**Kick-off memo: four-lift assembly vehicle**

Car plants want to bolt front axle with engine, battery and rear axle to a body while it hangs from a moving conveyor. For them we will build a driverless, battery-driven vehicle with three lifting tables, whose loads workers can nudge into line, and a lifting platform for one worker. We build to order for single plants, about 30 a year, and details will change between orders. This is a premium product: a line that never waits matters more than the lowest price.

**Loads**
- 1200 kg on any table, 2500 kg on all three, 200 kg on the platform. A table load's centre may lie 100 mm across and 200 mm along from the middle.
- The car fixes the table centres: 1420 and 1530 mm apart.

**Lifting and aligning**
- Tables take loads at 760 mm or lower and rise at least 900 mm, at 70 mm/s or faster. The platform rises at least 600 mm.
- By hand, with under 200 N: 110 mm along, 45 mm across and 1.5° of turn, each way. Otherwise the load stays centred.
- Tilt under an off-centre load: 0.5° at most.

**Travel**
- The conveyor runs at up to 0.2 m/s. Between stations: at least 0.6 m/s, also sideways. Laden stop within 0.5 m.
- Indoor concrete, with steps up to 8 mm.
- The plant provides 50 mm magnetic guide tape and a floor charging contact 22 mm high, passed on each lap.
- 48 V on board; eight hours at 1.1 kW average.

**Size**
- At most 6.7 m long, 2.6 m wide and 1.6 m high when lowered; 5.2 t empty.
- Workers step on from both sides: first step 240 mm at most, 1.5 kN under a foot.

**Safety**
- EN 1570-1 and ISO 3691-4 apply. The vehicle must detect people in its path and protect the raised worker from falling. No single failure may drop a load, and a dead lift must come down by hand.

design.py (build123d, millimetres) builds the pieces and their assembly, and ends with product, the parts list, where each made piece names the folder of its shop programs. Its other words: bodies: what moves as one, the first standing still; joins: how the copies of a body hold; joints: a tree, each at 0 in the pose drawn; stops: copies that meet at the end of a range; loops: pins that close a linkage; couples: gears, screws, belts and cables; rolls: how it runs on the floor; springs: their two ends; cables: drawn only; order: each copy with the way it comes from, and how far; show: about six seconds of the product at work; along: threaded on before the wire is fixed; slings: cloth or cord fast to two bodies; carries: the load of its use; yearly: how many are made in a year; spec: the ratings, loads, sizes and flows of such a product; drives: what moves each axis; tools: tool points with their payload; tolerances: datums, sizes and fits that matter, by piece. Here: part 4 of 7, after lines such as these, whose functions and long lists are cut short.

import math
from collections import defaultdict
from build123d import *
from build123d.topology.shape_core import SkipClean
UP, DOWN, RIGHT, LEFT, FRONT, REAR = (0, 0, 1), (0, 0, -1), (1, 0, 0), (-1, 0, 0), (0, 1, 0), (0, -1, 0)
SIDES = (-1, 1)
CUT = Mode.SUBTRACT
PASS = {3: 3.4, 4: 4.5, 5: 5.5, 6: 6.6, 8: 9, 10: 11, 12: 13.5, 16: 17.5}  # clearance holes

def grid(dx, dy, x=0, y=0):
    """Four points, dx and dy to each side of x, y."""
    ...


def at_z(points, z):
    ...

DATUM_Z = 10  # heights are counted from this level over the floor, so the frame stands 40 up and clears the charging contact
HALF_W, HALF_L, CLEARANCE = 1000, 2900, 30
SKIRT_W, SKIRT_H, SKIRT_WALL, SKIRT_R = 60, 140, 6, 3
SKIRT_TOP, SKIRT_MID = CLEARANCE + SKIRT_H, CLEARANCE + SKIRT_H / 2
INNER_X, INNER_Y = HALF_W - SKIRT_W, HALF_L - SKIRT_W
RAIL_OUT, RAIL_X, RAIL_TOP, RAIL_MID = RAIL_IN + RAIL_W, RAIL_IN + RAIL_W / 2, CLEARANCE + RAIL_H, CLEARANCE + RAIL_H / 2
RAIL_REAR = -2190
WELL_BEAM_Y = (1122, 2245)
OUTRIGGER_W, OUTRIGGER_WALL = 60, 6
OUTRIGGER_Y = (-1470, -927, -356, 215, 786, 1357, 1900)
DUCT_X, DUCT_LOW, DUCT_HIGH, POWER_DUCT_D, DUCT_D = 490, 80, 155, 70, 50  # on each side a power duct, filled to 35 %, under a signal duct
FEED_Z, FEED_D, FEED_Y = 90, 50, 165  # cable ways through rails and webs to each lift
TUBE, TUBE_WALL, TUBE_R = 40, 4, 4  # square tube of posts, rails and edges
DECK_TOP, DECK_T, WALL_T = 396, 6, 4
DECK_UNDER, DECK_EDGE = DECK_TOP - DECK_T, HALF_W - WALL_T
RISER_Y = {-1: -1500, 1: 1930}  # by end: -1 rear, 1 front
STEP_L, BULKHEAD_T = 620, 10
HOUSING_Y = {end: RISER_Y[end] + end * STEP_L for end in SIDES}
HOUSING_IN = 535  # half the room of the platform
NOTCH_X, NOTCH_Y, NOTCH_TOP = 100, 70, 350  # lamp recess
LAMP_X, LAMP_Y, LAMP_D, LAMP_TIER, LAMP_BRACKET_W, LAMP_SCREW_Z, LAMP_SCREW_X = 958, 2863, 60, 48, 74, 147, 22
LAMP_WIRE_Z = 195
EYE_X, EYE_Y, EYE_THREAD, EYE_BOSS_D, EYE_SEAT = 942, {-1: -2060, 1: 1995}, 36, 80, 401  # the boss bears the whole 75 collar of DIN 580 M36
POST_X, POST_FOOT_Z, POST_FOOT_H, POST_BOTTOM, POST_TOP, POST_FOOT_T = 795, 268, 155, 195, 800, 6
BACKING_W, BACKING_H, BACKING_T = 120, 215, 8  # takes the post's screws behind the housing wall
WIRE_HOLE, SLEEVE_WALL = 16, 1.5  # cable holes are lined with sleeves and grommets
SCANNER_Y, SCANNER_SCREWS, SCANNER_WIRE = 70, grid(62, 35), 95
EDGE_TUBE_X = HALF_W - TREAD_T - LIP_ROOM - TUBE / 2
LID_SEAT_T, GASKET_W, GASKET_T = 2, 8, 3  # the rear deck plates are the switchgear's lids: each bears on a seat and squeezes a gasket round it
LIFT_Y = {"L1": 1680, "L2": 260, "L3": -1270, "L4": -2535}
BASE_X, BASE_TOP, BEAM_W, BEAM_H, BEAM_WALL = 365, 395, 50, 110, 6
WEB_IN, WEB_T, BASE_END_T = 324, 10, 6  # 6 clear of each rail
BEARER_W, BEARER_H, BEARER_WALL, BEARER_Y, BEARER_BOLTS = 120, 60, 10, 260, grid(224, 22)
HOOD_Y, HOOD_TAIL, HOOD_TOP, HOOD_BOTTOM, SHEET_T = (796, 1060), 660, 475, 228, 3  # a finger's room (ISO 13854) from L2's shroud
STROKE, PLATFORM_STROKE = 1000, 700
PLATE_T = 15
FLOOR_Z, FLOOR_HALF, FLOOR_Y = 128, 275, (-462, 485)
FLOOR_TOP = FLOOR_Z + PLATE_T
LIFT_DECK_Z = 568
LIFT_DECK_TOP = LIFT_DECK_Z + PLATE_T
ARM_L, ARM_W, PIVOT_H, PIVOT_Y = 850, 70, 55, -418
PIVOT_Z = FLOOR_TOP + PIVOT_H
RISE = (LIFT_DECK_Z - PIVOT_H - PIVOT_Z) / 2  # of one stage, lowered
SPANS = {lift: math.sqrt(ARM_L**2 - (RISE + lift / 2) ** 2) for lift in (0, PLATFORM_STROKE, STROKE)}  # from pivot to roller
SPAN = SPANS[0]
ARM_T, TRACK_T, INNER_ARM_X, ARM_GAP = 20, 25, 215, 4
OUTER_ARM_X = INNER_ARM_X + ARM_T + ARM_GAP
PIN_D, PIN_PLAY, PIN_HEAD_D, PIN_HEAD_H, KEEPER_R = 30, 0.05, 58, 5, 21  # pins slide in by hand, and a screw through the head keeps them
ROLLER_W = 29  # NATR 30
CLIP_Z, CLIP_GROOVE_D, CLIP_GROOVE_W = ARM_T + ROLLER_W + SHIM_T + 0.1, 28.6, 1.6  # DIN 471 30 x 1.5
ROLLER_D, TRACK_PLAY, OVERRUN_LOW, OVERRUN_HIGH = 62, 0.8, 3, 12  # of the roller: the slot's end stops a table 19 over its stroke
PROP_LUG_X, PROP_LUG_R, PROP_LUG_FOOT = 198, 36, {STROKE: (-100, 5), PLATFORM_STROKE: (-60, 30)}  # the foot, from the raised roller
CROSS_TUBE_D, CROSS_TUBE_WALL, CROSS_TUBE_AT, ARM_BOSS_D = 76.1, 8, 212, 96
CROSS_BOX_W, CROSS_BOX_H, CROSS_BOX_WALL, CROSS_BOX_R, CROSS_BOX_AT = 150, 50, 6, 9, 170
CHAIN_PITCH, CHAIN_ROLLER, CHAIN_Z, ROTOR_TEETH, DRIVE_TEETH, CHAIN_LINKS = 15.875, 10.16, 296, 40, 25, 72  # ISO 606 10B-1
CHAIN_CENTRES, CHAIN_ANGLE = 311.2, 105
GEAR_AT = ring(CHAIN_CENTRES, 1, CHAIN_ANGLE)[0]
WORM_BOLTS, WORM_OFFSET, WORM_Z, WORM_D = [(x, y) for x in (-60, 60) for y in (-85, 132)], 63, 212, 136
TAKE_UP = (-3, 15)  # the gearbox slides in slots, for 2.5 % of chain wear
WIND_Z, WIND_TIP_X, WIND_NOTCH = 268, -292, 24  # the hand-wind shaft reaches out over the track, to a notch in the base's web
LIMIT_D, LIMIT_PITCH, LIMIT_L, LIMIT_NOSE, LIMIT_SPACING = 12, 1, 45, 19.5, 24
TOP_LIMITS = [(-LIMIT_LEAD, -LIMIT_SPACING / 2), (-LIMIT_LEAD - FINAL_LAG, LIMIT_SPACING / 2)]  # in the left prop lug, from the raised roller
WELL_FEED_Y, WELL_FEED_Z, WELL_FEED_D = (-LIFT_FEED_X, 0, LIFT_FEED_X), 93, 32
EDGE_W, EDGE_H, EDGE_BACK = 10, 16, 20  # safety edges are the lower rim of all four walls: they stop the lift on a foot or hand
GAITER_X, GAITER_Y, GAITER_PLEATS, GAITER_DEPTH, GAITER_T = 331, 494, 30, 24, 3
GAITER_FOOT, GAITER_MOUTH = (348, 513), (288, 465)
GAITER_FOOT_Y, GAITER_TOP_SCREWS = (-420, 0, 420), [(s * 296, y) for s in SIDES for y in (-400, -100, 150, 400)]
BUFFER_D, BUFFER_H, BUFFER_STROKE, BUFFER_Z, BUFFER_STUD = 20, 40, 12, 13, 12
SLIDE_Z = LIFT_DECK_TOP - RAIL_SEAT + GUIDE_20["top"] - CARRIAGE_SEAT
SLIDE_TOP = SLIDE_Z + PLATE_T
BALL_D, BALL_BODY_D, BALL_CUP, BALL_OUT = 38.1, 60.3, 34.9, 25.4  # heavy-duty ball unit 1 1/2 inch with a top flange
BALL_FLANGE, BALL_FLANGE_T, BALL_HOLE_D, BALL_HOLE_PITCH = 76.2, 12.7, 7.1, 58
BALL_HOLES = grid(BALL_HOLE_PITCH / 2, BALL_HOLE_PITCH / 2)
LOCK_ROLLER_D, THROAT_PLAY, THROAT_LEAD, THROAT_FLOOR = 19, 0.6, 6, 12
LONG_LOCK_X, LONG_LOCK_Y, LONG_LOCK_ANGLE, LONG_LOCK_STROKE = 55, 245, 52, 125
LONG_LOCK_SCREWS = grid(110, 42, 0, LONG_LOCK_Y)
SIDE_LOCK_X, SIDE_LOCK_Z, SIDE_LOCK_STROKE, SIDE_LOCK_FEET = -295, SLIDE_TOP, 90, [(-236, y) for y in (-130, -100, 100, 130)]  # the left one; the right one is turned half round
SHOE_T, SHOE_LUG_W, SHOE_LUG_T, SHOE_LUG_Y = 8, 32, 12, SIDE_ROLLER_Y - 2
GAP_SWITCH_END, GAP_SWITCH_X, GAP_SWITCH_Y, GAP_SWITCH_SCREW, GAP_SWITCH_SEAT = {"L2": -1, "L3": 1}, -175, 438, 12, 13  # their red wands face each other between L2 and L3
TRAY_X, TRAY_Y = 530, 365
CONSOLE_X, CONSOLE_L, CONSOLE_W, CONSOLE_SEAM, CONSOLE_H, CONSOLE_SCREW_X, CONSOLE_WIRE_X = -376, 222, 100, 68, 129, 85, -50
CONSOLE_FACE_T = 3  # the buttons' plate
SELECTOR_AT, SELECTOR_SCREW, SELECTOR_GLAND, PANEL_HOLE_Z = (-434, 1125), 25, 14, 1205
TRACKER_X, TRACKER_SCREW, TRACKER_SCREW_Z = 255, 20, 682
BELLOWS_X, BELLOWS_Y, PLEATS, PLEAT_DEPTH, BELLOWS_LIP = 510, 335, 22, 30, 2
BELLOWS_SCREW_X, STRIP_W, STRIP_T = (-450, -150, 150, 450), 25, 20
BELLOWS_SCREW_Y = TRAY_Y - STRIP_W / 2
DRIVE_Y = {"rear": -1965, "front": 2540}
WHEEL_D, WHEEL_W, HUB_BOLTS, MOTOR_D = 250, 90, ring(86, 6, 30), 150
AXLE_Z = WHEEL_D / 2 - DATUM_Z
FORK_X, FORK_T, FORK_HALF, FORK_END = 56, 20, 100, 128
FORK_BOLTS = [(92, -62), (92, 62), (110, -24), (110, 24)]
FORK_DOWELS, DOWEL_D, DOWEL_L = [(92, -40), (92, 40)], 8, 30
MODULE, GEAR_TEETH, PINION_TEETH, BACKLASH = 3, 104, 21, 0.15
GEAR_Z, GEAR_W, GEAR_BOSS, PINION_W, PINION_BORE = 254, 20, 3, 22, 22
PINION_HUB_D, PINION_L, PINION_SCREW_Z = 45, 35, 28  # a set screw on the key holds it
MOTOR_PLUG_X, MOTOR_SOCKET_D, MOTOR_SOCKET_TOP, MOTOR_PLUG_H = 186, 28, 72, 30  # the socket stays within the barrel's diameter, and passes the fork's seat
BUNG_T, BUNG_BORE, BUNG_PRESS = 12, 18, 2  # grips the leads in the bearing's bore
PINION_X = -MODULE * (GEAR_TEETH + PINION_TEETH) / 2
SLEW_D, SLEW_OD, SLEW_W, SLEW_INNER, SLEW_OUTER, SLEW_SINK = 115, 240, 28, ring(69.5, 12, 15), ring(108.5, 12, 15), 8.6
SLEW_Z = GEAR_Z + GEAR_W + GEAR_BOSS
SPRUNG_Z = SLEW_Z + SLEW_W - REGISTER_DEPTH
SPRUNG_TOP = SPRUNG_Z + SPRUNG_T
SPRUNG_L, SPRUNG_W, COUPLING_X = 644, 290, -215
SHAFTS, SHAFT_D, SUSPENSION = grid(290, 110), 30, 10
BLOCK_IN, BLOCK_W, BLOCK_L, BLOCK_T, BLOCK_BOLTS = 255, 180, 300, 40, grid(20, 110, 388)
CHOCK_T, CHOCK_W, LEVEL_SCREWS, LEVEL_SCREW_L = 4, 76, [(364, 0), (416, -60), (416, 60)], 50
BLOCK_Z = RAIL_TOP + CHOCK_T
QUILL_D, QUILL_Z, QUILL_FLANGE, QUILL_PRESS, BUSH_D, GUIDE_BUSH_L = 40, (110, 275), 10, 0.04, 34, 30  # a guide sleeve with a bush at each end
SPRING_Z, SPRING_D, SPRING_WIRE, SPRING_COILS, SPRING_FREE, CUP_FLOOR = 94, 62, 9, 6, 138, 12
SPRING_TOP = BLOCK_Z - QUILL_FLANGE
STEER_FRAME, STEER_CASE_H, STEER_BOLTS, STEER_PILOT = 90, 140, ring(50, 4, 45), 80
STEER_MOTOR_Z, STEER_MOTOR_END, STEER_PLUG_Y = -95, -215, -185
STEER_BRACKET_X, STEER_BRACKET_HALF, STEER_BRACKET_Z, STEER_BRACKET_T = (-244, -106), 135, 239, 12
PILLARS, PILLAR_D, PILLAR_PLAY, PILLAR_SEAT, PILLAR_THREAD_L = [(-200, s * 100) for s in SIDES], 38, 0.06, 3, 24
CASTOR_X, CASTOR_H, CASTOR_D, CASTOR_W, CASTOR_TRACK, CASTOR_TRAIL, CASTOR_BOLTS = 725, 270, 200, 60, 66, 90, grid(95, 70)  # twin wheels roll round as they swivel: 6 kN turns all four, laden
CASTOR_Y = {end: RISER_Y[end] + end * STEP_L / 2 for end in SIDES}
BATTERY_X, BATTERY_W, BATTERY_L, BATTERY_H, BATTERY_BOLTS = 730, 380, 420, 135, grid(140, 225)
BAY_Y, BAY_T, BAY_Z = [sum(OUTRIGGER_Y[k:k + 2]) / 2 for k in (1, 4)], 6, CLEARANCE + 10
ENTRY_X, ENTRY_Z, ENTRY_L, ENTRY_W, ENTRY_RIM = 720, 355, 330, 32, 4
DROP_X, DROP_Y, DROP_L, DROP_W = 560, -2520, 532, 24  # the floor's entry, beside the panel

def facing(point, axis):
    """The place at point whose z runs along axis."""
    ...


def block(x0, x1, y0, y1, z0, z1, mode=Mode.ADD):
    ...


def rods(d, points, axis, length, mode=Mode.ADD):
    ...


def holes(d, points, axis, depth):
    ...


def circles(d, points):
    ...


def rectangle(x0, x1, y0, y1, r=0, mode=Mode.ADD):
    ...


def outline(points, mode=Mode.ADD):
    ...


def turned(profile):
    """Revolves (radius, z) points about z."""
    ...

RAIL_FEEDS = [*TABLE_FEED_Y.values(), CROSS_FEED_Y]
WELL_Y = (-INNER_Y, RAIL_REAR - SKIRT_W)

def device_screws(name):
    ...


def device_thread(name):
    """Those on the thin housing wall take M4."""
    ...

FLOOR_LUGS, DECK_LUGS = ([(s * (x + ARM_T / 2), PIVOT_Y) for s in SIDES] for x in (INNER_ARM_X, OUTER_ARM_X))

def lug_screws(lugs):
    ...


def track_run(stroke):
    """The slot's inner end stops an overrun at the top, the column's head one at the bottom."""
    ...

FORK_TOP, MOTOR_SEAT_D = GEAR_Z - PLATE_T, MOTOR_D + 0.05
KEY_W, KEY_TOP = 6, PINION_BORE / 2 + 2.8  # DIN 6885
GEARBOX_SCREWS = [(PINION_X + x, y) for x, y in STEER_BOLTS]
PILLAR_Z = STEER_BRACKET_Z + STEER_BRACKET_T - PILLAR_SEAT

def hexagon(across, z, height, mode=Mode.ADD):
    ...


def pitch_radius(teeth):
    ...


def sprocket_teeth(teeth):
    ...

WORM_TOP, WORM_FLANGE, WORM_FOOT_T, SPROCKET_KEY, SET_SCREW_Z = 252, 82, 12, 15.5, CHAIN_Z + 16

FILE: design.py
def make_worm_gearbox():
    """About its upright output shaft; the motor's flange looks to +x."""
    with BuildPart() as gearbox:
        with BuildSketch(Plane.XY.offset(FLOOR_TOP)):
            rectangle(-74, 74, -113, 148, 10)
            with Locations(*[(x, y - sum(TAKE_UP) / 2) for x, y in WORM_BOLTS]):
                SlotCenterToCenter(TAKE_UP[1] - TAKE_UP[0], PASS[10], rotation=90, mode=CUT)
        extrude(amount=WORM_FOOT_T)
        rods(WORM_D, [(0, 0, FLOOR_TOP)], UP, WORM_TOP - FLOOR_TOP)
        block(-66, 66, 0, WORM_OFFSET + 42, FLOOR_TOP, WORM_TOP - 8)
        block(66, WORM_FLANGE, WORM_OFFSET - 45, WORM_OFFSET + 45, WORM_Z - 45, WORM_Z + 45)
        rods(52, [(0, 0, WORM_TOP)], UP, CHAIN_Z - 10 - WORM_TOP)  # the output's upper bearing
        holes(25.1, [(0, 0, FLOOR_TOP + 20)], UP, WORM_TOP)
    return gearbox.part


def make_hand_wind():
    """Pushing its shaft in couples it to the worm, and only then lifts the motor's brake; a spring undoes both when the tool is taken off.
    The load-pressure brake in its drum holds the load, which moves only while a ratchet or cordless driver turns the shaft."""
    tip = WIND_TIP_X - GEAR_AT[0]
    with BuildPart() as wind:
        block(-94, -66, WORM_OFFSET - 22, WORM_OFFSET + 22, WORM_Z - 22, WIND_Z + 22)
        rods(60, [(-94, WORM_OFFSET, WIND_Z)], LEFT, 30)
        rods(22, [(-94, WORM_OFFSET, WIND_Z)], LEFT, -94 - tip - 16)
        rods(14, [(tip, WORM_OFFSET, WIND_Z)], RIGHT, 16)  # its hexagon is drawn round
    return wind.part


def make_worm_output():
    with BuildPart() as shaft:
        rods(24.98, [(0, 0, FLOOR_TOP + 20.2)], UP, CHAIN_Z + 25 - FLOOR_TOP - 20.2)
        block(0, SPROCKET_KEY, -4, 4, CHAIN_Z - 4, CHAIN_Z + 22)  # key
    return shaft.part


def make_lift_servo(frame, length):
    """A brake servo along +x, with its encoder cap and plug."""
    with BuildPart() as motor:
        with BuildSketch(Plane.YZ):
            Rectangle(frame, frame)
        extrude(amount=length - 30)
        chamfer(motor.edges().filter_by(Axis.X), frame / 8)
        rods(0.8 * frame, [(length - 30, 0, 0)], RIGHT, 30)
        block(length - 90, length - 50, -16, 16, frame / 2, frame / 2 + 22)
    return motor.part


def make_drive_sprocket():
    with BuildPart() as sprocket:
        extrude(sprocket_teeth(DRIVE_TEETH), 9)
        rods(80, [(0, 0, CHAIN_Z)], UP, 25)
        holes(25, [(0, 0, 0)], UP, LIFT_DECK_Z)
        block(0, SPROCKET_KEY + 0.3, -4, 4, 0, LIFT_DECK_Z, CUT)
        holes(8, [(0, 0, SET_SCREW_Z)], RIGHT, 40)
    return sprocket.part


def make_chain():
    """Round the rotor at the origin and the drive sprocket on +x; its links are drawn as one band."""
    def loop(grow):
        big, small = pitch_radius(ROTOR_TEETH) + grow, pitch_radius(DRIVE_TEETH) + grow
        a = math.acos((big - small) / CHAIN_CENTRES)
        p, q = [(big * math.cos(a), s * big * math.sin(a), 0) for s in SIDES], [(CHAIN_CENTRES + small * math.cos(a), s * small * math.sin(a), 0) for s in SIDES]
        return Face(Wire([Edge.make_three_point_arc(p[0], (-big, 0, 0), p[1]), Edge.make_line(p[1], q[1]), Edge.make_three_point_arc(q[1], (CHAIN_CENTRES + small, 0, 0), q[0]), Edge.make_line(q[0], p[0])]))
    with BuildPart() as chain:
        extrude(Pos(0, 0, CHAIN_Z - 8) * loop(7.4), 16, dir=UP)
        extrude(Pos(0, 0, CHAIN_Z - 8) * loop(-7.4), 16, dir=UP, mode=CUT)
        extrude(Pos(0, 0, CHAIN_Z - 4.8) * loop(3.5), 9.6, dir=UP, mode=CUT)
    return chain.part


def make_proximity_switch(level):
    """It looks sideways at that height over the lift's floor."""
    with BuildPart() as switch:
        turned([(0, -12), (4, -12), (4, 0), (12, 0), (12, level + 12), (0, level + 12)])
    return switch.part


def make_limit_switch():
    """It looks along -z, and is set by its thread; its lock nut bears on z = 0."""
    with BuildPart() as switch:
        rods(LIMIT_D, [(0, 0, -LIMIT_NOSE)], UP, LIMIT_L)
        hexagon(17, 0, 4)
    return switch.part


def make_draw_wire_encoder():
    with BuildPart() as encoder:
        block(-56, 56, -20, 20, 0, SHEET_T)
        block(-38, 38, -30, 30, 0, 76)
        rods(14, [(0, 0, 76)], UP, 14)
        holes(PASS[5], [(-48, 0, 0), (48, 0, 0)], UP, SHEET_T)
    return encoder.part


def rail_section(g, play):
    w, n, h = g["w"] / 2 + play, g["waist"] / 2 + play, g["h"]
    half = [(w, -play), (w, 0.45 * h), (n, 0.58 * h), (n, 0.68 * h), (w, 0.8 * h), (w, h + play)]
    with BuildSketch(Plane.YZ) as section:
        outline(half + [(-x, z) for x, z in half[::-1]])
    return section.sketch


def make_profile_rail(g, length, places):
    with BuildPart() as rail:
        extrude(rail_section(g, 0), length / 2, both=True)
        holes(PASS[g["screw"]], [(x, y, 0) for x in places for y in g["rows"]], UP, g["h"])
        holes(g["head"], [(x, y, g["h"]) for x in places for y in g["rows"]], DOWN, g["sink"])
    return rail.part


def make_carriage(g):
    with BuildPart() as carriage:
        block(-g["block"] / 2, g["block"] / 2, -g["wide"] / 2, g["wide"] / 2, g["top"] - g["flange"], g["top"])
        block(-g["long"] / 2, g["long"] / 2, -g["body"] / 2, g["body"] / 2, g["gap"], g["top"] - 1)
        extrude(rail_section(g, 0.1), g["long"], both=True, mode=CUT)
        holes(g["thread"], at_z(grid(g["bx"] / 2, g["by"] / 2), g["top"]), DOWN, g["flange"] + 2)
    return carriage.part


def make_rubber_buffer():
    with BuildPart() as buffer:
        turned([(0, -BUFFER_STUD), (3, -BUFFER_STUD), (3, 0), (BUFFER_D / 2, 0), (BUFFER_D / 2, BUFFER_H - 2), (BUFFER_D / 2 - 2, BUFFER_H), (0, BUFFER_H)])
    return buffer.part


def make_ball_unit():
    """Its flange bears on z = 0. Cup and ball are drawn as one piece."""
    r = BALL_BODY_D / 2
    with BuildPart() as unit:
        with BuildSketch():
            RectangleRounded(BALL_FLANGE, BALL_FLANGE, 6)
            circles(BALL_HOLE_D, BALL_HOLES)
        extrude(amount=BALL_FLANGE_T)
        turned([(0, -BALL_CUP), (r - 3, -BALL_CUP), (r, 3 - BALL_CUP), (r, 0), (0, 0)])
        with Locations((0, 0, BALL_OUT - BALL_D / 2)):
            Sphere(BALL_D / 2)
    return unit.part


def make_lock_roller():
    """A cam follower 19 x 11; its stud points down from z = 0. Stud and ring are drawn as one piece."""
    with BuildPart() as roller:
        turned([(0, -11), (4, -11), (4, 0), (7, 0), (7, 2.5), (LOCK_ROLLER_D / 2, 2.5), (LOCK_ROLLER_D / 2, 13.5), (0, 13.5)])
        hexagon(4, 9.5, 4, CUT)
    return roller.part


SADDLE_TOP = SLIDE_Z - 1 - LIFT_DECK_Z


def make_long_lock_slide():
    """It hangs under the deck, whose underside is z = 0."""
    with BuildPart() as slide:
        block(-140, 140, -32, 32, -42, 0)
        block(-125, 125, -50, 50, -6, 0)
        block(LONG_LOCK_X - LONG_LOCK_STROKE - 30, LONG_LOCK_X + 30, -20.1, 20.1, -26.1, -5.9, CUT)
        block(LONG_LOCK_X - LONG_LOCK_STROKE - 30, LONG_LOCK_X + 30, -12, 12, -6, 0, CUT)
        holes(PASS[6], [(x, y - LONG_LOCK_Y, 0) for x, y in LONG_LOCK_SCREWS], DOWN, 6)
    return slide.part


def make_long_lock_saddle():
    with BuildPart() as saddle:
        block(-30, 30, -20, 20, -26, -6)
        rods(20, [(0, 0, -6)], UP, SADDLE_TOP + 6)
        holes(8, [(0, 0, SADDLE_TOP)], DOWN, 14)
    return saddle.part


SIDE_TUBE_Y = (-235, 170)


def make_side_lock_cylinder():
    """An electric cylinder along y; its two feet reach in over the slide plate."""
    with BuildPart() as cylinder:
        rods(36, [(0, SIDE_TUBE_Y[0], 0)], FRONT, SIDE_TUBE_Y[1] - SIDE_TUBE_Y[0] + 20)
        for s in SIDES:
            block(0, SIDE_LOCK_FEET[0][0] - SIDE_LOCK_X + 10, s * 88, s * 142, SLIDE_TOP - SIDE_LOCK_Z, SLIDE_TOP - SIDE_LOCK_Z + 6)
        holes(PASS[6], [(x - SIDE_LOCK_X, y, 0) for x, y in SIDE_LOCK_FEET], UP, 20)
        holes(20.1, [(0, SIDE_TUBE_Y[0], 0)], FRONT, 150 + SIDE_LOCK_STROKE)
    return cylinder.part


def make_side_lock_motor():
    with BuildPart() as motor:
        block(-22, 22, SIDE_TUBE_Y[1], SIDE_TUBE_Y[1] + 50, -22, 22)
        rods(42, [(0, SIDE_TUBE_Y[1] + 50, 0)], FRONT, 150)
        holes(36, [(0, SIDE_TUBE_Y[1], 0)], FRONT, 20)
    return motor.part


ROD_TIP = SHOE_LUG_Y + SHOE_LUG_T / 2


def make_side_lock_rod():
    with BuildPart() as rod:
        rods(20, [(0, ROD_TIP, 0)], FRONT, SIDE_TUBE_Y[0] + 150 - ROD_TIP)
        holes(12, [(0, ROD_TIP, 0)], FRONT, 20)
    return rod.part


def make_gap_switch():
    """Between its two screws; its nose points along +x, over the shroud's rim."""
    with BuildPart() as switch:
        block(-22, 120, -14, 14, 4, 21)
        block(-20, 20, -14, 14, 0, 4)
        holes(PASS[5], [(s * GAP_SWITCH_SCREW, 0, 0) for s in SIDES], UP, 21)
        holes(10, [(s * GAP_SWITCH_SCREW, 0, GAP_SWITCH_SEAT) for s in SIDES], UP, 8)
    return switch.part


def make_gap_switch_wand():
    """It bends aside and trips the switch; drawn rigid."""
    with BuildPart() as wand:
        rods(16, [(120, 0, 12.5)], RIGHT, 60)
        rods(10, [(180, 0, 12.5)], RIGHT, 110)
    return wand.part


def make_safety_edge(wall, short=0):
    """Along y, under a wall of that half length whose outside is x = 0 and whose rim is z = 0; its self-adhesive back goes up inside the wall."""
    with BuildPart() as edge:
        block(-EDGE_W, 0, short - wall, wall - short, -EDGE_H, 0)
        fillet(edge.edges().filter_by(Axis.Y).group_by(Axis.Z)[0], 4)
        block(-2 * SHEET_T, -SHEET_T, EDGE_BACK - wall, wall - EDGE_BACK, 0, EDGE_BACK)
    return edge.part


def make_table_bellows():
    z0, z1 = BASE_TOP + GAITER_T, LIFT_DECK_Z - BELLOWS_LIP
    levels = [(z0 + (z1 - z0) * k / (2 * GAITER_PLEATS), GAITER_DEPTH * (1 - k % 2)) for k in range(2 * GAITER_PLEATS + 1)]
    with BuildPart() as bellows:
        for inset, mode in ((0, Mode.ADD), (GAITER_T, CUT)):
            for z, depth in levels:
                with BuildSketch(Plane.XY.offset(z)):
                    Rectangle(2 * (GAITER_X - depth - inset), 2 * (GAITER_Y - depth - inset))
            loft(ruled=True, mode=mode)
        with BuildSketch(Plane.XY.offset(BASE_TOP)):
            Rectangle(2 * GAITER_FOOT[0], 2 * GAITER_FOOT[1])
            Rectangle(2 * (GAITER_X - GAITER_DEPTH - GAITER_T), 2 * (GAITER_Y - GAITER_DEPTH - GAITER_T), mode=CUT)
            circles(PASS[5], [(s * (BASE_X - BEAM_W / 2), y) for s in SIDES for y in GAITER_FOOT_Y])
        extrude(amount=GAITER_T)
        with BuildSketch(Plane.XY.offset(z1)):
            Rectangle(2 * GAITER_X, 2 * GAITER_Y)
            Rectangle(2 * GAITER_MOUTH[0], 2 * GAITER_MOUTH[1], mode=CUT)
            circles(PASS[5], GAITER_TOP_SCREWS)
        extrude(amount=BELLOWS_LIP)
    return bellows.part


def make_draw_wire_end():
    with BuildPart() as end:
        hexagon(10, 0, 14)
        rods(5, [(0, 0, 0)], DOWN, 7)
    return end.part


def make_bellows():
    z0, z1, t = SKIRT_TOP + BELLOWS_LIP, LIFT_DECK_Z - BELLOWS_LIP, 1.5
    levels = [(z0 + (z1 - z0) * k / (2 * PLEATS), PLEAT_DEPTH * (1 - k % 2)) for k in range(2 * PLEATS + 1)]
    with BuildPart() as bellows:
        for inset, mode in ((0, Mode.ADD), (4 * t, CUT)):
            for z, depth in levels:
                with BuildSketch(Plane.XY.offset(z)):
                    Rectangle(2 * (BELLOWS_X - depth - inset) + PLEAT_DEPTH / 3, 2 * (BELLOWS_Y - depth - inset))
            loft(ruled=True, mode=mode)
        for z, front in ((SKIRT_TOP, BELLOWS_Y), (z1, TRAY_Y)):  # the end frames that are screwed down
            with BuildSketch(Plane.XY.offset(z)):
                rectangle(-BELLOWS_X, BELLOWS_X, -TRAY_Y + 4, front - 4)
                Rectangle(2 * (BELLOWS_X - PLEAT_DEPTH - 4 * t) + PLEAT_DEPTH / 3, 2 * (BELLOWS_Y - PLEAT_DEPTH - 4 * t), mode=CUT)
                circles(PASS[4 if front == TRAY_Y else 5], [(x, s * BELLOWS_SCREW_Y) for x in BELLOWS_SCREW_X for s in SIDES if s < 0 or front == TRAY_Y])
            extrude(amount=BELLOWS_LIP)
    return bellows.part


CONSOLE_SHIFT = CONSOLE_W / 2 - TUBE / 2 + 2
CONSOLE_BUTTONS = (-62, 10, 75)


def make_console_box():
    with BuildPart() as box:
        with BuildSketch():
            RectangleRounded(CONSOLE_L, CONSOLE_W, 4)
        extrude(amount=CONSOLE_SEAM)
        chamfer(box.edges().group_by(Axis.Z)[0] + box.edges().group_by(Axis.Z)[-1], 1)
        block(2 - CONSOLE_L / 2, CONSOLE_L / 2 - 2, 2 - CONSOLE_W / 2, CONSOLE_W / 2 - 2, 2, CONSOLE_SEAM, CUT)
        holes(PASS[4], [(s * CONSOLE_SCREW_X, -CONSOLE_SHIFT, 0) for s in SIDES], UP, 2)
        holes(WIRE_HOLE, [(CONSOLE_WIRE_X, -CONSOLE_SHIFT, 0)], UP, 2)
    return box.part


def make_console_lid():
    with BuildPart() as lid:
        with BuildSketch(Plane.XY.offset(CONSOLE_SEAM)):
            RectangleRounded(CONSOLE_L, CONSOLE_W, 4)
        extrude(amount=CONSOLE_H - CONSOLE_SEAM - CONSOLE_FACE_T)
        chamfer(lid.edges().group_by(Axis.Z)[-1], 1)
        with BuildSketch(Plane.XY.offset(CONSOLE_H)):
            RectangleRounded(CONSOLE_L - 4, CONSOLE_W - 4, 2)
        extrude(amount=-CONSOLE_FACE_T)
        block(2 - CONSOLE_L / 2, CONSOLE_L / 2 - 2, 2 - CONSOLE_W / 2, CONSOLE_W / 2 - 2, CONSOLE_SEAM, CONSOLE_H - CONSOLE_FACE_T - 2, CUT)
        rods(29, [(CONSOLE_BUTTONS[0], 0, CONSOLE_H)], UP, 12)
    return lid.part


def make_push_button():
    with BuildPart() as button:
        turned([(0, 0), (15, 0), (15, 9), (13, 11), (11, 11), (11, 13), (0, 14)])
    return button.part


SELECTOR_DEPTH = 48


def make_selector_box():
    with BuildPart() as box:
        with BuildSketch():
            RectangleRounded(68, 84, 4)
        extrude(amount=SELECTOR_DEPTH)
        rods(15, [(0, -42, 26)], REAR, SELECTOR_GLAND)
        holes(5, [(0, s * SELECTOR_SCREW, 0) for s in SIDES], UP, 14)
    return box.part


def make_selector_front():
    with BuildPart() as front:
        with BuildSketch(Plane.XY.offset(SELECTOR_DEPTH)):
            RectangleRounded(68, 84, 4)
        extrude(amount=6)
        rods(7, at_z(grid(26, 34), SELECTOR_DEPTH + 6), UP, 2)  # the lid's screws
        holes(3, at_z(grid(26, 34), SELECTOR_DEPTH + 8), DOWN, 1.5)
        rods(30, [(0, 0, SELECTOR_DEPTH + 6)], UP, 8)
        block(-4, 4, -14, 14, SELECTOR_DEPTH + 14, SELECTOR_DEPTH + 26)
    return front.part


def make_tracking_sensor():
    """It looks up at the target on the body carrier."""
    with BuildPart() as sensor:
        block(-33, 33, 0, 40, -14, 72)
        rods(26, [(0, 20, 72)], UP, 3)
        holes(5, [(s * TRACKER_SCREW, 0, 0) for s in SIDES], FRONT, 12)
    return sensor.part


def make_drive_wheel():
    """Along z; its open side takes the hub gear."""
    r, w = WHEEL_D / 2, WHEEL_W / 2
    with BuildPart() as wheel:
        turned([(0, -w + 8), (70, -w + 8), (78, -w), (r - 4, -w), (r, -w + 4), (r, w - 4), (r - 4, w), (70.1, w), (70.1, 10), (75.1, 10), (75.1, -25.1), (0, -25.1)])
    return wheel.part


def make_hub_gearbox():
    with BuildPart() as gearbox:
        turned([(0, -25), (75, -25), (75, 9.9), (70, 9.9), (70, WHEEL_W / 2 + 1), (96, WHEEL_W / 2 + 1), (96, FORK_X), (0, FORK_X)])
        holes(10, at_z(HUB_BOLTS, FORK_X), DOWN, FORK_X - WHEEL_W / 2 - 1)
    return gearbox.part


MOTOR_END = 205


def make_traction_motor():
    r = MOTOR_D / 2
    with BuildPart() as motor:
        turned([(0, FORK_X), (r, FORK_X), (r, 160), (r - 6, 166), (58, 166), (58, MOTOR_END - 4), (54, MOTOR_END), (0, MOTOR_END)])  # with its brake and encoder
        rods(MOTOR_SOCKET_D, [(0, 0, MOTOR_PLUG_X)], FRONT, MOTOR_SOCKET_TOP)
    return motor.part


PLUG_RING_L, PLUG_OUTLET = 10, 34


def make_motor_plug():
    """Keyed and angled; it stands on the socket at z = 0, its ring is screwed down over it, and its leads leave toward -x."""
    with BuildPart() as angled:
        rods(36, [(0, 0, -PLUG_RING_L)], UP, PLUG_RING_L + MOTOR_PLUG_H)
        rods(22, [(0, 0, MOTOR_PLUG_H / 2)], LEFT, PLUG_OUTLET)
        holes(MOTOR_SOCKET_D, [(0, 0, 0)], DOWN, PLUG_RING_L)
    return angled.part


def make_slewing_outer_ring():
    """Its counterbores open downward."""
    p, h, c = 89, 8, SLEW_W / 2
    with BuildPart() as outer:
        turned([(p + 0.25, 0), (SLEW_OD / 2, 0), (SLEW_OD / 2, SLEW_W), (p + 0.25, SLEW_W), (p + 0.25, c + h), (p + 0.25 + h, c), (p + 0.25, c - h)])
        holes(PASS[8], at_z(SLEW_OUTER, 0), UP, SLEW_W)
        holes(14, at_z(SLEW_OUTER, 0), UP, SLEW_SINK)
    return outer.part


def make_slewing_inner_ring():
    p, h, c = 89, 8, SLEW_W / 2
    with BuildPart() as inner:
        turned([(SLEW_D / 2, 0), (p - 0.25, 0), (p - 0.25, c - h), (p, c - h), (p + h, c), (p, c + h), (p - 0.25, c + h), (p - 0.25, SLEW_W), (SLEW_D / 2, SLEW_W)])
        holes(8, at_z(SLEW_INNER, 0), UP, SLEW_W)
    return inner.part


def make_steering_gearmotor():
    """About its output shaft; it hangs from its flange at z = 0, and the servo lies along -y."""
    half, z = STEER_FRAME / 2, STEER_MOTOR_Z
    with BuildPart() as motor:
        with BuildSketch():
            RectangleRounded(STEER_FRAME, STEER_FRAME, 6)
        extrude(amount=-STEER_CASE_H)
        rods(58, [(0, -half, z)], REAR, 25)
        block(-30, 30, STEER_MOTOR_END, -half - 25, z - 30, z + 30)
        rods(24, [(0, STEER_PLUG_Y, z)], UP, 50)
        rods(STEER_PILOT - 0.05, [(0, 0, 0)], UP, 8)
        holes(PINION_BORE + 0.15, [(0, 0, 8)], DOWN, 48)
        holes(6, at_z(STEER_BOLTS, 0), DOWN, 15)
    return motor.part


def make_steering_shaft():
    """The pinion stands on z = 0."""
    with BuildPart() as shaft:
        rods(PINION_BORE - 0.01, [(0, 0, PINION_L)], DOWN, PINION_L + GEAR_Z + 1 - STEER_BRACKET_Z + 39.9)
        block(0, KEY_TOP - 0.3, -KEY_W / 2, KEY_W / 2, 1, PINION_L - 1)
    return shaft.part


def make_castor_top():
    with BuildPart() as top:
        with BuildSketch(Plane.XY.offset(CASTOR_H - PLATE_T)):
            RectangleRounded(230, 180, 12)
            circles(PASS[12], CASTOR_BOLTS)
        extrude(amount=PLATE_T)
        turned([(0, 222), (50, 222), (50, 232), (40, 232), (40, 240), (72, 240), (72, CASTOR_H - PLATE_T), (0, CASTOR_H - PLATE_T)])
    return top.part


def make_castor_fork():
    z, w = CASTOR_D / 2, (CASTOR_TRACK + CASTOR_W) / 2 + 0.5
    with BuildPart() as fork:
        turned([(0, 210), (78, 210), (78, 239.9), (40.1, 239.9), (40.1, 232.1), (50.1, 232.1), (50.1, 221.9), (0, 221.9)])
        block(-w - 12, w + 12, -70, 42, 206, 220)
        for x in (-w - 12, w):
            with BuildSketch(Plane.YZ.offset(x)):
                outline([(-CASTOR_TRAIL - 32, z - 25), (-CASTOR_TRAIL + 28, z - 25), (42, 190), (42, 212), (-70, 212), (-CASTOR_TRAIL - 32, z + 30)])
            extrude(amount=12)
        rods(30, [(-w - 20, -CASTOR_TRAIL, z)], RIGHT, 2 * w + 40)
        rods(40, [((CASTOR_W - CASTOR_TRACK + 1) / 2, -CASTOR_TRAIL, z)], RIGHT, CASTOR_TRACK - CASTOR_W - 1)  # spacer
    return fork.part


def make_castor_wheel():
    r, w = CASTOR_D / 2, CASTOR_W / 2
    with BuildPart() as wheel:
        turned([(15.05, -w), (36, -w), (40, -w + 10), (72, -w + 10), (76, -w + 2), (r - 4, -w + 2), (r, -w + 6), (r, w - 6), (r - 4, w - 2), (76, w - 2), (72, w - 10), (40, w - 10), (36, w), (15.05, w)])
    return wheel.part


# ================================================================ Where each copy stands, what holds it, and the order of assembly
PLACES, BODIES = defaultdict(list), defaultdict(list, frame=[])
JOINS, JOINTS, LOOPS, COUPLES, STOPS, SPRINGS, SLINGS, DRIVES, TOOLS, WHEELS, CARRIES = ([] for _ in range(11))


def lying(origin, x_dir, z_dir=UP):
    return Plane(origin, x_dir, z_dir).location


def across(y, side=1, x=0, z=0):
    """For a plate that is drawn in x and z."""
    return lying((x, y, z), (side, 0, 0), (0, -side, 0))


def along(x, y=0, z=0):
    """For a plate that is drawn in y and z."""
    return lying((x, y, z), FRONT, RIGHT)


def sided(side, x=0, y=0, z=0):
    """As drawn on the right, and turned half round on the left."""
    return lying((side * x, y, z), (side, 0, 0))


def either_side(side, z):
    """For a plate that is drawn on the right, and turned over on the left."""
    return lying((0, 0, z), (side, 0, 0), (0, 0, side))


def back(way):
    return tuple(-v for v in way)


def join(kind, firsts, seconds):
    """Joins copies pair by pair; a single copy is joined to all of the other list."""
    count = max(len(firsts), len(seconds))
    JOINS.extend([firsts[k * len(firsts) // count], seconds[k * len(seconds) // count], kind] for k in range(count))


class Bench:
    """A group that is built aside. at: where its coordinates lie in the vehicle."""

    def __init__(self, name, at=Location(), body="frame"):
        self.name, self.at, self.body, self.steps = name, at, body, []

    def aside(self, name, at=Location(), body=None):
        return Bench(f"{self.name} {name}", self.at * at, body or self.body)

    def point(self, p):
        return [round(v, 4) for v in (Pos(0, 0, DATUM_Z) * self.at * Pos(*p)).position]

    def way(self, v):
        return [round(a - b, 4) for a, b in zip(self.point(v), self.point((0, 0, 0)))]

    def place(self, piece, places, body=None):
        names = []
        for at in places:
            PLACES[piece].append(Pos(0, 0, DATUM_Z) * self.at * at)
            names.append(f"{piece}-{len(PLACES[piece])}")
        BODIES[body or self.body] += names
        return names

    def step(self, names, way=UP, travel=400, then=None):
        moves = {"path": [self.way([travel * v for v in way]), self.way(then)]} if then else {"from": self.way(way), "travel": travel}
        self.steps.append({"put": list(names), **(moves if any("put" in step for step in self.steps) else {})})
        return names

    def put(self, piece, places, way=UP, travel=400, body=None, then=None):
        return self.step(self.place(piece, places, body), way, travel, then)

    def weld(self, piece, places, *hosts, way=UP, travel=400):
        names = self.put(piece, places, way, travel)
        for host in hosts:
            join("weld", names, host)
        return names

    def press(self, piece, places, host, way=UP, travel=60, body=None, then=None):
        names = self.put(piece, places, way, travel, body, then)
        join("snap" if piece == "Hole plug" else "press", names, host)
        return names

    def screw(self, piece, points, way=UP, body=None, travel=70):
        """Its head looks along way."""
        return self.put(piece, [facing(p, way) for p in points], way, travel, body)

    def fit(self, group, way=UP, travel=1500, then=None):
        self.steps.append({"group": group.name, "steps": group.steps})
        self.step(["@" + group.name], way, travel, then)

    def joint(self, name, kind, on, moves, at, axis, **words):
        JOINTS.append({"name": name, "type": kind, "on": on, "moves": moves, "at": self.point(at), "axis": self.way(axis), **words})
        return name

    def device(self, name, at, way, travel=150):
        """A cased unit with its two screws; way: where its top looks."""
        names = self.put(name, [at], way, travel)
        self.put("Cap screw M5x10" if device_thread(name) == 5 else "Cap screw M4x12", [at * Pos(0, y, SHEET_T) for y in device_screws(name)], way, 20)
        return names

def weld_frame():
    b = Bench("frame weldment")
    rails = b.put("Left main rail", [Pos(-RAIL_X, 0, RAIL_MID)])
    wells = b.weld("Well beam", [Pos(0, y, SKIRT_MID) for y in WELL_BEAM_Y], rails, way=RIGHT)
    rails += b.weld("Right main rail", [Pos(RAIL_X, 0, RAIL_MID)], wells, way=RIGHT)
    cross = b.weld("Rear cross beam", [Pos(0, RAIL_REAR - SKIRT_W / 2, SKIRT_MID)], rails, way=REAR)
    riggers, liners = {}, defaultdict(list)  # liners: by piece and the way it comes from, its places and hosts
    bays, bay_tops = [], []
    for s, rail in zip(SIDES, rails):
        for name, ys in (("Outrigger", [y for y in OUTRIGGER_Y if (s, y) != (1, OUTRIGGER_Y[1])]), ("Collector outrigger", OUTRIGGER_Y[1:2] * (s > 0))):
            if ys:
                riggers.update(zip([(s, y) for y in ys], b.weld(name, [sided(s, RAIL_OUT, y, RAIL_MID) for y in ys], [rail], way=(s, 0, 0))))
        for y in BAY_Y:
            b.weld("Bay floor", [Pos(s * BATTERY_X, y, BAY_Z)], [riggers[s, v] for v in OUTRIGGER_Y if abs(v - y) < 300], way=(s, 0, 0), travel=500)
    bearers = b.weld("Platform bearer", [lying((s * BEARER_Y, sum(WELL_Y) / 2, FLOOR_Z), FRONT, DOWN) for s in SIDES], cross, way=REAR)
    sides = [b.weld("Side skirt", [lying((s * (HALF_W - SKIRT_W / 2), 0, SKIRT_MID), FRONT, (0, 0, s))], cross, [riggers[s, y] for y in OUTRIGGER_Y], way=(s, 0, 0))[0] for s in SIDES]
    ends = {-1: b.weld("Rear skirt", [Pos(0, SKIRT_W / 2 - HALF_L, SKIRT_MID)], sides, bearers, way=REAR),
            1: b.weld("Front skirt", [sided(-1, 0, HALF_L - SKIRT_W / 2, SKIRT_MID)], sides, rails, way=FRONT)}
    for s, rail, skirt in zip(SIDES, rails, sides):
        hand = "left" if s < 0 else "right"
        b.weld("Edge tube", [sided(s, EDGE_TUBE_X, (RISER_Y[-1] + RISER_Y[1]) / 2, SKIRT_TOP + TUBE / 2)], [skirt])
        for end in SIDES:
            name = "Rear" if end < 0 else "Front"
            walls = b.weld("Riser", [across(RISER_Y[end] + end * BULKHEAD_T / 2, s)], [rail], [skirt])
            for piece, z in (("Power riser sleeve", DUCT_LOW), ("Riser sleeve", DUCT_HIGH)):
                liners[piece, (0, end, 0)].append(((s * DUCT_X, RISER_Y[end] + end * BULKHEAD_T, z), walls[0]))
            walls += b.weld("Bulkhead", [across(HOUSING_Y[end] - end * BULKHEAD_T / 2, s)], [rail], [skirt])
            b.weld("Castor plate", [Pos(s * CASTOR_X, CASTOR_Y[end], CASTOR_H - DATUM_Z)], walls)
            boss = b.weld("Eye boss", [Pos(s * EYE_X, EYE_Y[end], SKIRT_TOP)], [skirt])
            housing = b.weld(f"{name} {hand} housing", [Pos(s * HALF_W, end * HALF_L, SKIRT_TOP)], [skirt], ends[end])
            recess = b.weld(f"{hand.title()} lamp recess" if (s, end) == (1, -1) else "Lamp recess", [lying((s * HALF_W, end * HALF_L, (SKIRT_TOP + DECK_UNDER) / 2), (s, 0, 0), (0, 0, -s * end))], housing)
            backing = b.weld("Post backing", [across(end * (HALF_L - WALL_T), end, s * POST_X, POST_FOOT_Z)], housing, ends[end])
            liners["Post sleeve", (0, -end, 0)].append(((s * POST_X, end * (HALF_L - WALL_T - BACKING_T), POST_FOOT_Z), backing[0]))
            liners["Grommet", (-s, 0, 0)].append(((s * (HALF_W - NOTCH_X - SHEET_T), end * LAMP_Y, LAMP_WIRE_Z), recess[0]))
            if end < 0:
                walls += b.weld(f"{hand.title()} inner wall", [along(s * (HOUSING_IN + WALL_T / 2))], housing, cross, walls[1:])
                floor = b.weld("Switchgear floor", [either_side(s, SKIRT_TOP + SHEET_T / 2)], [skirt], ends[end], recess, walls[1:])
                bays.append((s, hand.title(), walls[1:2], floor))
                liners["Blind grommet", (-s, 0, 0)].append(((s * (HALF_W - NOTCH_X - SHEET_T), -LAMP_Y, SKIRT_TOP + DECK_UNDER - LAMP_WIRE_Z), recess[0]))
            top = b.weld(f"{name} deck frame", [either_side(s, DECK_TOP - DECK_T / 2)], walls, housing, boss)
            if end < 0:
                b.weld("Lid seat", [either_side(s, DECK_TOP + LID_SEAT_T / 2)], top)
                bay_tops += top
        for piece, z in (("Power duct sleeve", DUCT_LOW), ("Duct sleeve", DUCT_HIGH)):
            liners[piece, REAR] += [((s * DUCT_X, y - OUTRIGGER_W / 2, z), riggers[s, y]) for y in OUTRIGGER_Y[1:-1]]
        liners["Rail sleeve", (s, 0, 0)] += [((s * RAIL_OUT, y, FEED_Z), rail) for y in RAIL_FEEDS]
        liners["Skirt sleeve", (-s, 0, 0)].append(((s * INNER_X, SCANNER_Y + SCANNER_WIRE, SKIRT_MID), skirt))
        liners["Bearer sleeve", (-s, 0, 0)] += [((s * (BEARER_Y - BEARER_W / 2), LIFT_Y["L4"] + y, WELL_FEED_Z), bearers[s > 0]) for y in WELL_FEED_Y]
    liners["Skirt sleeve", REAR].append(((-SCANNER_WIRE, INNER_Y, SKIRT_MID), ends[1][0]))
    liners["Skirt sleeve", FRONT].append(((SCANNER_WIRE, -INNER_Y, SKIRT_MID), ends[-1][0]))
    for (piece, way), spots in liners.items():
        names = b.press(piece, [facing(p, way) for p, _ in spots], [host for _, host in spots], way, 130)
        if piece in ("Riser sleeve", "Power riser sleeve"):  # it goes on through the outrigger behind the riser
            join("press", names, [riggers[s, OUTRIGGER_Y[0 if way == REAR else -1]] for s in SIDES])
    for s, hand, bulkhead, floor in bays:
        b.press(f"{hand} bulkhead entry", [lying((s * ENTRY_X, HOUSING_Y[-1], ENTRY_Z), RIGHT, REAR)], bulkhead, REAR)
        b.press(f"{hand} floor entry", [lying((s * DROP_X, DROP_Y, SKIRT_TOP + SHEET_T), FRONT)], floor)
    join("glue", b.put("Lid gasket", [either_side(s, DECK_TOP + GASKET_T / 2) for s in SIDES]), bay_tops)
    return b


def drive_unit(v, name):
    b = Bench(f"{name} drive", Pos(0, DRIVE_Y[name], 0), f"{name} suspension")
    sprung, fork, wheel, pinion = (f"{name} {part}" for part in ("suspension", "fork", "wheel", "pinion"))
    b.put("Sprung plate", [Pos(0, 0, SPRUNG_Z)])
    outer, inner = b.place("Slewing outer ring", [Pos(0, 0, SLEW_Z)]), b.place("Slewing inner ring", [Pos(0, 0, SLEW_Z)], fork)
    b.step(outer + inner, DOWN)
    b.press("Lead bung", [Pos(0, 0, SLEW_Z + SLEW_W - BUNG_T)], inner, DOWN, body=fork)
    b.screw("Cap screw M8x35", at_z(SLEW_OUTER, SLEW_Z + SLEW_SINK), DOWN)
    d = b.aside("gear", body=fork)
    gear = d.put("Steering gear", [Pos(0, 0, GEAR_Z)])
    d.press("Fork dowel", [Pos(*p, GEAR_Z + GEAR_W - DOWEL_L) for p in FORK_DOWELS], gear, DOWN)  # the anvil under the gear's back stops them flush
    b.fit(d, DOWN, 400)
    b.screw("Cap screw M8x35", at_z(SLEW_INNER, GEAR_Z + SLEW_SINK), DOWN, fork)
    f = b.aside("fork", body=fork)
    top = f.put("Fork flange", [Pos(0, 0, FORK_TOP)])
    plate = f.weld("Fork plate", [along(FORK_X, 0, AXLE_Z)], top, way=DOWN)
    f.weld("Fork rib", [across(s * (FORK_HALF - WEB_T), 1, FORK_X + FORK_T, FORK_TOP) for s in SIDES], top, plate, way=RIGHT)
    b.fit(f, DOWN, 400)
    b.screw("Cap screw M12x35", at_z(FORK_BOLTS, FORK_TOP), DOWN, fork, 200)
    axle = [along(0, 0, AXLE_Z)]
    tyre = b.place("Drive wheel", axle, wheel)
    hub = b.place("Hub gearbox", axle, fork)
    b.step(tyre + hub + b.place("Traction motor", axle, fork), LEFT, 600)
    b.screw("Cap screw M10x30", [(FORK_X + FORK_T, y, AXLE_Z + z) for y, z in HUB_BOLTS], RIGHT, fork, 200)
    b.put("Motor plug", [Pos(MOTOR_PLUG_X, 0, AXLE_Z + MOTOR_SOCKET_TOP)], UP, 2 * PLUG_RING_L, fork, (200, 0, 0))
    g, turn = b.aside("steering"), lying((PINION_X, 0, GEAR_Z + 1), LEFT)
    g.put("Steering bracket", [Pos(0, 0, STEER_BRACKET_Z)])
    g.put("Steering pillar", [Pos(*p, PILLAR_Z) for p in PILLARS])
    g.screw("Cap screw M12x30", at_z(PILLARS, STEER_BRACKET_Z), DOWN)
    motor, shaft = g.place("Steering gearmotor", [Pos(PINION_X, 0, STEER_BRACKET_Z)]), g.place("Steering shaft", [turn], pinion)
    g.step(motor + shaft, DOWN)
    g.screw("Countersunk screw M6x25", at_z(GEARBOX_SCREWS, STEER_BRACKET_Z + STEER_BRACKET_T))
    small = g.put("Steering pinion", [turn], UP, 100, pinion)
    g.screw("Set screw M6x8", [(PINION_X - (KEY_TOP - 0.3 + 8), 0, GEAR_Z + 1 + PINION_SCREW_Z)], LEFT, pinion, 40)  # on the key
    b.fit(g, DOWN, 400)
    b.screw("Cap screw M12x35", at_z(PILLARS, SPRUNG_TOP))
    b.device("Motor coupling", lying((COUPLING_X, 0, SPRUNG_TOP), REAR), UP)
    shafts = b.put("Guide shaft", [Pos(*p, SPRUNG_Z) for p in SHAFTS], DOWN)
    b.put("Lock nut M20", [Pos(*p, SPRUNG_TOP) for p in SHAFTS], UP, 100)
    places = [Pos(x, DRIVE_Y[name] + y, 0) for x, y in SHAFTS]
    sleeves, blocks = [], [sided(s, 0, DRIVE_Y[name], BLOCK_Z) for s in SIDES]
    for s, seat in zip(SIDES, blocks):
        k = Bench(f"{name} {'left' if s < 0 else 'right'} block", seat)
        bores = [Pos(x, y, -BLOCK_Z) for x, y in SHAFTS if x > 0]
        sleeves += k.press("Guide sleeve", bores, k.put("Suspension block", [Location()]), DOWN, 100)
        k.press("Guide bush", [at * Pos(0, 0, QUILL_Z[1] - GUIDE_BUSH_L) for at in bores], sleeves[-2:])
        k.press("Guide bush", [at * facing((0, 0, QUILL_Z[0] + GUIDE_BUSH_L), DOWN) for at in bores], sleeves[-2:], DOWN)
        k.screw("Set screw M10x50", at_z(LEVEL_SCREWS, LEVEL_SCREW_L - CHOCK_T))
        v.fit(k, (-s, 0, 0), 120, (0, 0, 400))
    v.fit(b, UP, 600)
    v.steps.append({"put": v.place("Suspension chock", [seat * Pos(0, 0, -CHOCK_T) for seat in blocks]), "in_place": "poured"})
    v.put("Cap screw M10x60", [seat * Pos(*p, BLOCK_T) for seat in blocks for p in BLOCK_BOLTS], UP, 220)
    springs = v.put("Suspension spring", [at * Pos(0, 0, SPRING_Z) for at in places], DOWN, 250, sprung)
    cups = v.put("Spring cup", [at * Pos(0, 0, SPRING_Z) for at in places], DOWN, 250, sprung)
    v.put("Lock nut M20", [at * facing((0, 0, SPRING_Z - CUP_FLOOR), DOWN) for at in places], DOWN, 100, sprung)
    SPRINGS.extend({"copy": copy, "from": [sprung, b.point((*p, SPRING_Z))], "to": ["frame", b.point((*p, SPRING_TOP))]} for copy, p in zip(springs, SHAFTS))
    ride = b.joint(f"{name} ride", "slide", "frame", sprung, (0, 0, SPRUNG_Z), UP, range=[-SUSPENSION, SUSPENSION])
    STOPS.extend([{"joint": ride, "at": -SUSPENSION, "between": [shafts[0], sleeves[1]]}, {"joint": ride, "at": SUSPENSION, "between": [cups[0], sleeves[1]]}])
    steer = b.joint(f"{name} steer", "hinge", sprung, fork, (0, 0, SLEW_Z), UP, range=[-90, 90])
    b.joint(f"{name} steer motor", "hinge", sprung, pinion, (PINION_X, 0, GEAR_Z), UP)
    COUPLES.append({"follows": f"{name} steer motor", "drive": steer, "ratio": -GEAR_TEETH / PINION_TEETH, "between": small + gear})
    roll = b.joint(f"{name} drive", "hinge", fork, wheel, (0, 0, AXLE_Z), RIGHT)
    DRIVES.extend([{"joint": steer, "by": motor + shaft, "rated": 220, "peak": 450, "speed": 30, "brake": True},
                   {"joint": roll, "by": hub + tyre, "rated": 215, "peak": 540, "speed": 321, "brake": True}])
    WHEELS.append([roll, tyre[0]])


def castor(v, side, end):
    name = f"{'rear' if end < 0 else 'front'} {'left' if side < 0 else 'right'} castor"
    x, y = side * CASTOR_X, CASTOR_Y[end]
    axles = {f"{name} {twin}": (x + side * s * CASTOR_TRACK / 2, y - CASTOR_TRAIL, CASTOR_D / 2) for s, twin in zip(SIDES, ("inner", "outer"))}
    tyres = [v.place("Castor wheel", [facing(axle, RIGHT)], f"{twin} wheel")[0] for twin, axle in axles.items()]
    v.step(v.place("Castor top", [Pos(x, y, 0)]) + v.place("Castor fork", [Pos(x, y, 0)], f"{name} fork") + tyres, DOWN)
    v.screw("Cap screw M12x35", [(x + u, y + w, CASTOR_H - PLATE_T) for u, w in CASTOR_BOLTS], DOWN, travel=280)
    v.joint(f"{name} swivel", "hinge", "frame", f"{name} fork", (x, y, CASTOR_H - PLATE_T), UP)
    for (twin, axle), tyre in zip(axles.items(), tyres):
        WHEELS.append([v.joint(f"{twin} roll", "hinge", f"{name} fork", f"{twin} wheel", axle, RIGHT), tyre])


FAR_Y, MID_Y = PIVOT_Y + SPAN, PIVOT_Y + SPAN / 2
TOP_PIVOT_Z = PIVOT_Z + 2 * RISE


def pin_place(side, y, z, outward, depth=0, x_dir=FRONT):
    """A pin goes in from outside through an outer arm, or outward through an inner one; depth: along it, from under its head."""
    start, way = (INNER_ARM_X, side) if outward else (OUTER_ARM_X + ARM_T, -side)
    return lying((side * start + way * depth, y, z), x_dir, (way, 0, 0))


def bearings(b, hosts, spots, outward=False):
    for side, host in zip(SIDES, hosts):
        b.press("Spherical bearing", [pin_place(side, y, z, outward, ARM_T + ARM_GAP, UP) for y, z in spots], [host], (-side if outward else side, 0, 0))


def pins(b, frame, spots, roller=False, shim_way=UP):
    """frame: its body, whether it is an inner one, and the way its arms run."""
    body, outward, run = frame
    for side in SIDES:
        way = (-side if outward else side, 0, 0)
        at = lambda depth: [pin_place(side, y, z, outward, depth, run) for y, z in spots]
        if not roller:
            b.put("Shim ring", at(ARM_T), shim_way, 60, body)
        b.put("Roller pin" if roller else "Scissor pin", at(0), way, 60, body)
        b.put("Countersunk screw M5x16", [head * facing((-KEEPER_R, 0, 0), DOWN) for head in at(-PIN_HEAD_H)], way, 40, body)
        if roller:
            b.put("Track roller", at(ARM_T), back(way), 60, body)
            b.put("Shim ring", at(ARM_T + ROLLER_W), back(way), 60, body)
            b.put("Circlip", at(CLIP_Z + 0.05), back(way), 60, body)


def tracks(b, plate, top, stroke):
    """On the floor the tracks stand outside and the lugs inside; under the deck it is the other way round."""
    z, s = (TOP_PIVOT_Z, -1) if top else (PIVOT_Z, 1)
    x, y = OUTER_ARM_X - ARM_GAP / 2 + s * (ARM_GAP + TRACK_T) / 2, FAR_Y + OVERRUN_LOW - track_run(stroke) / 2
    b.weld("Roller track" if stroke == STROKE else "Platform track", [lying((k * x, y, z), FRONT, (s, 0, 0)) for k in SIDES], plate, way=(0, 0, s))


def pivot_lugs(b, plate, top):
    spots, z, face, s = (DECK_LUGS, TOP_PIVOT_Z, LIFT_DECK_TOP, -1) if top else (FLOOR_LUGS, PIVOT_Z, FLOOR_Z, 1)
    b.press("Lug dowel", [facing(p, (0, 0, s)) for p in at_z(spots, face)], plate, (0, 0, s))
    lugs = b.put("Pivot lug", [lying((*p, z), (0, k, 0), (k * s, 0, 0)) for k, p in zip(SIDES, spots)], (0, 0, s))
    b.screw("Cap screw M10x30", at_z(lug_screws(spots), face), (0, 0, -s))
    bearings(b, lugs, [(PIVOT_Y, z)], top)


def arm_frame(lift, body, inner, stage):
    """Two arms and their torsion tube, welded on mandrels through their bores."""
    b = lift.aside(body.split(" ", 1)[1], body=body)
    slope, z = RISE / ARM_L * (-1 if inner else 1), PIVOT_Z + (stage + 0.5) * RISE
    way = Vector(0, SPAN / ARM_L, slope)
    run = way * (-1 if inner and stage else 1)
    kind, x, tube_at = ("Inner", INNER_ARM_X + ARM_T / 2, CROSS_BOX_AT) if inner else ("Outer", OUTER_ARM_X + ARM_T / 2, CROSS_TUBE_AT)
    place = lambda side: [lying((side * x, MID_Y, z), run, (side, 0, 0))]
    arms = b.put(f"{kind} arm", place(-1))
    tube = b.weld(f"{kind} cross tube", [lying(Vector(0, MID_Y, z) + way * (tube_at - ARM_L / 2), way, RIGHT)], arms, way=RIGHT)
    arms += b.weld(f"{kind} arm", place(1), tube, way=RIGHT)
    if inner:
        bearings(b, arms, [(MID_Y, z), (FAR_Y if stage else PIVOT_Y, PIVOT_Z + RISE)])
    lift.fit(b, UP, 600)
    return body, inner, run


COLUMN_RATING = 25000  # N; the drive's current limit keeps under it
LIMITS = ("Limit switch", "Final limit switch")


def top_limits(stroke):
    return [(ARM_T / 2 - PROP_LUG_X, PIVOT_Y + SPANS[stroke] + y, PIVOT_Z + z) for y, z in TOP_LIMITS]
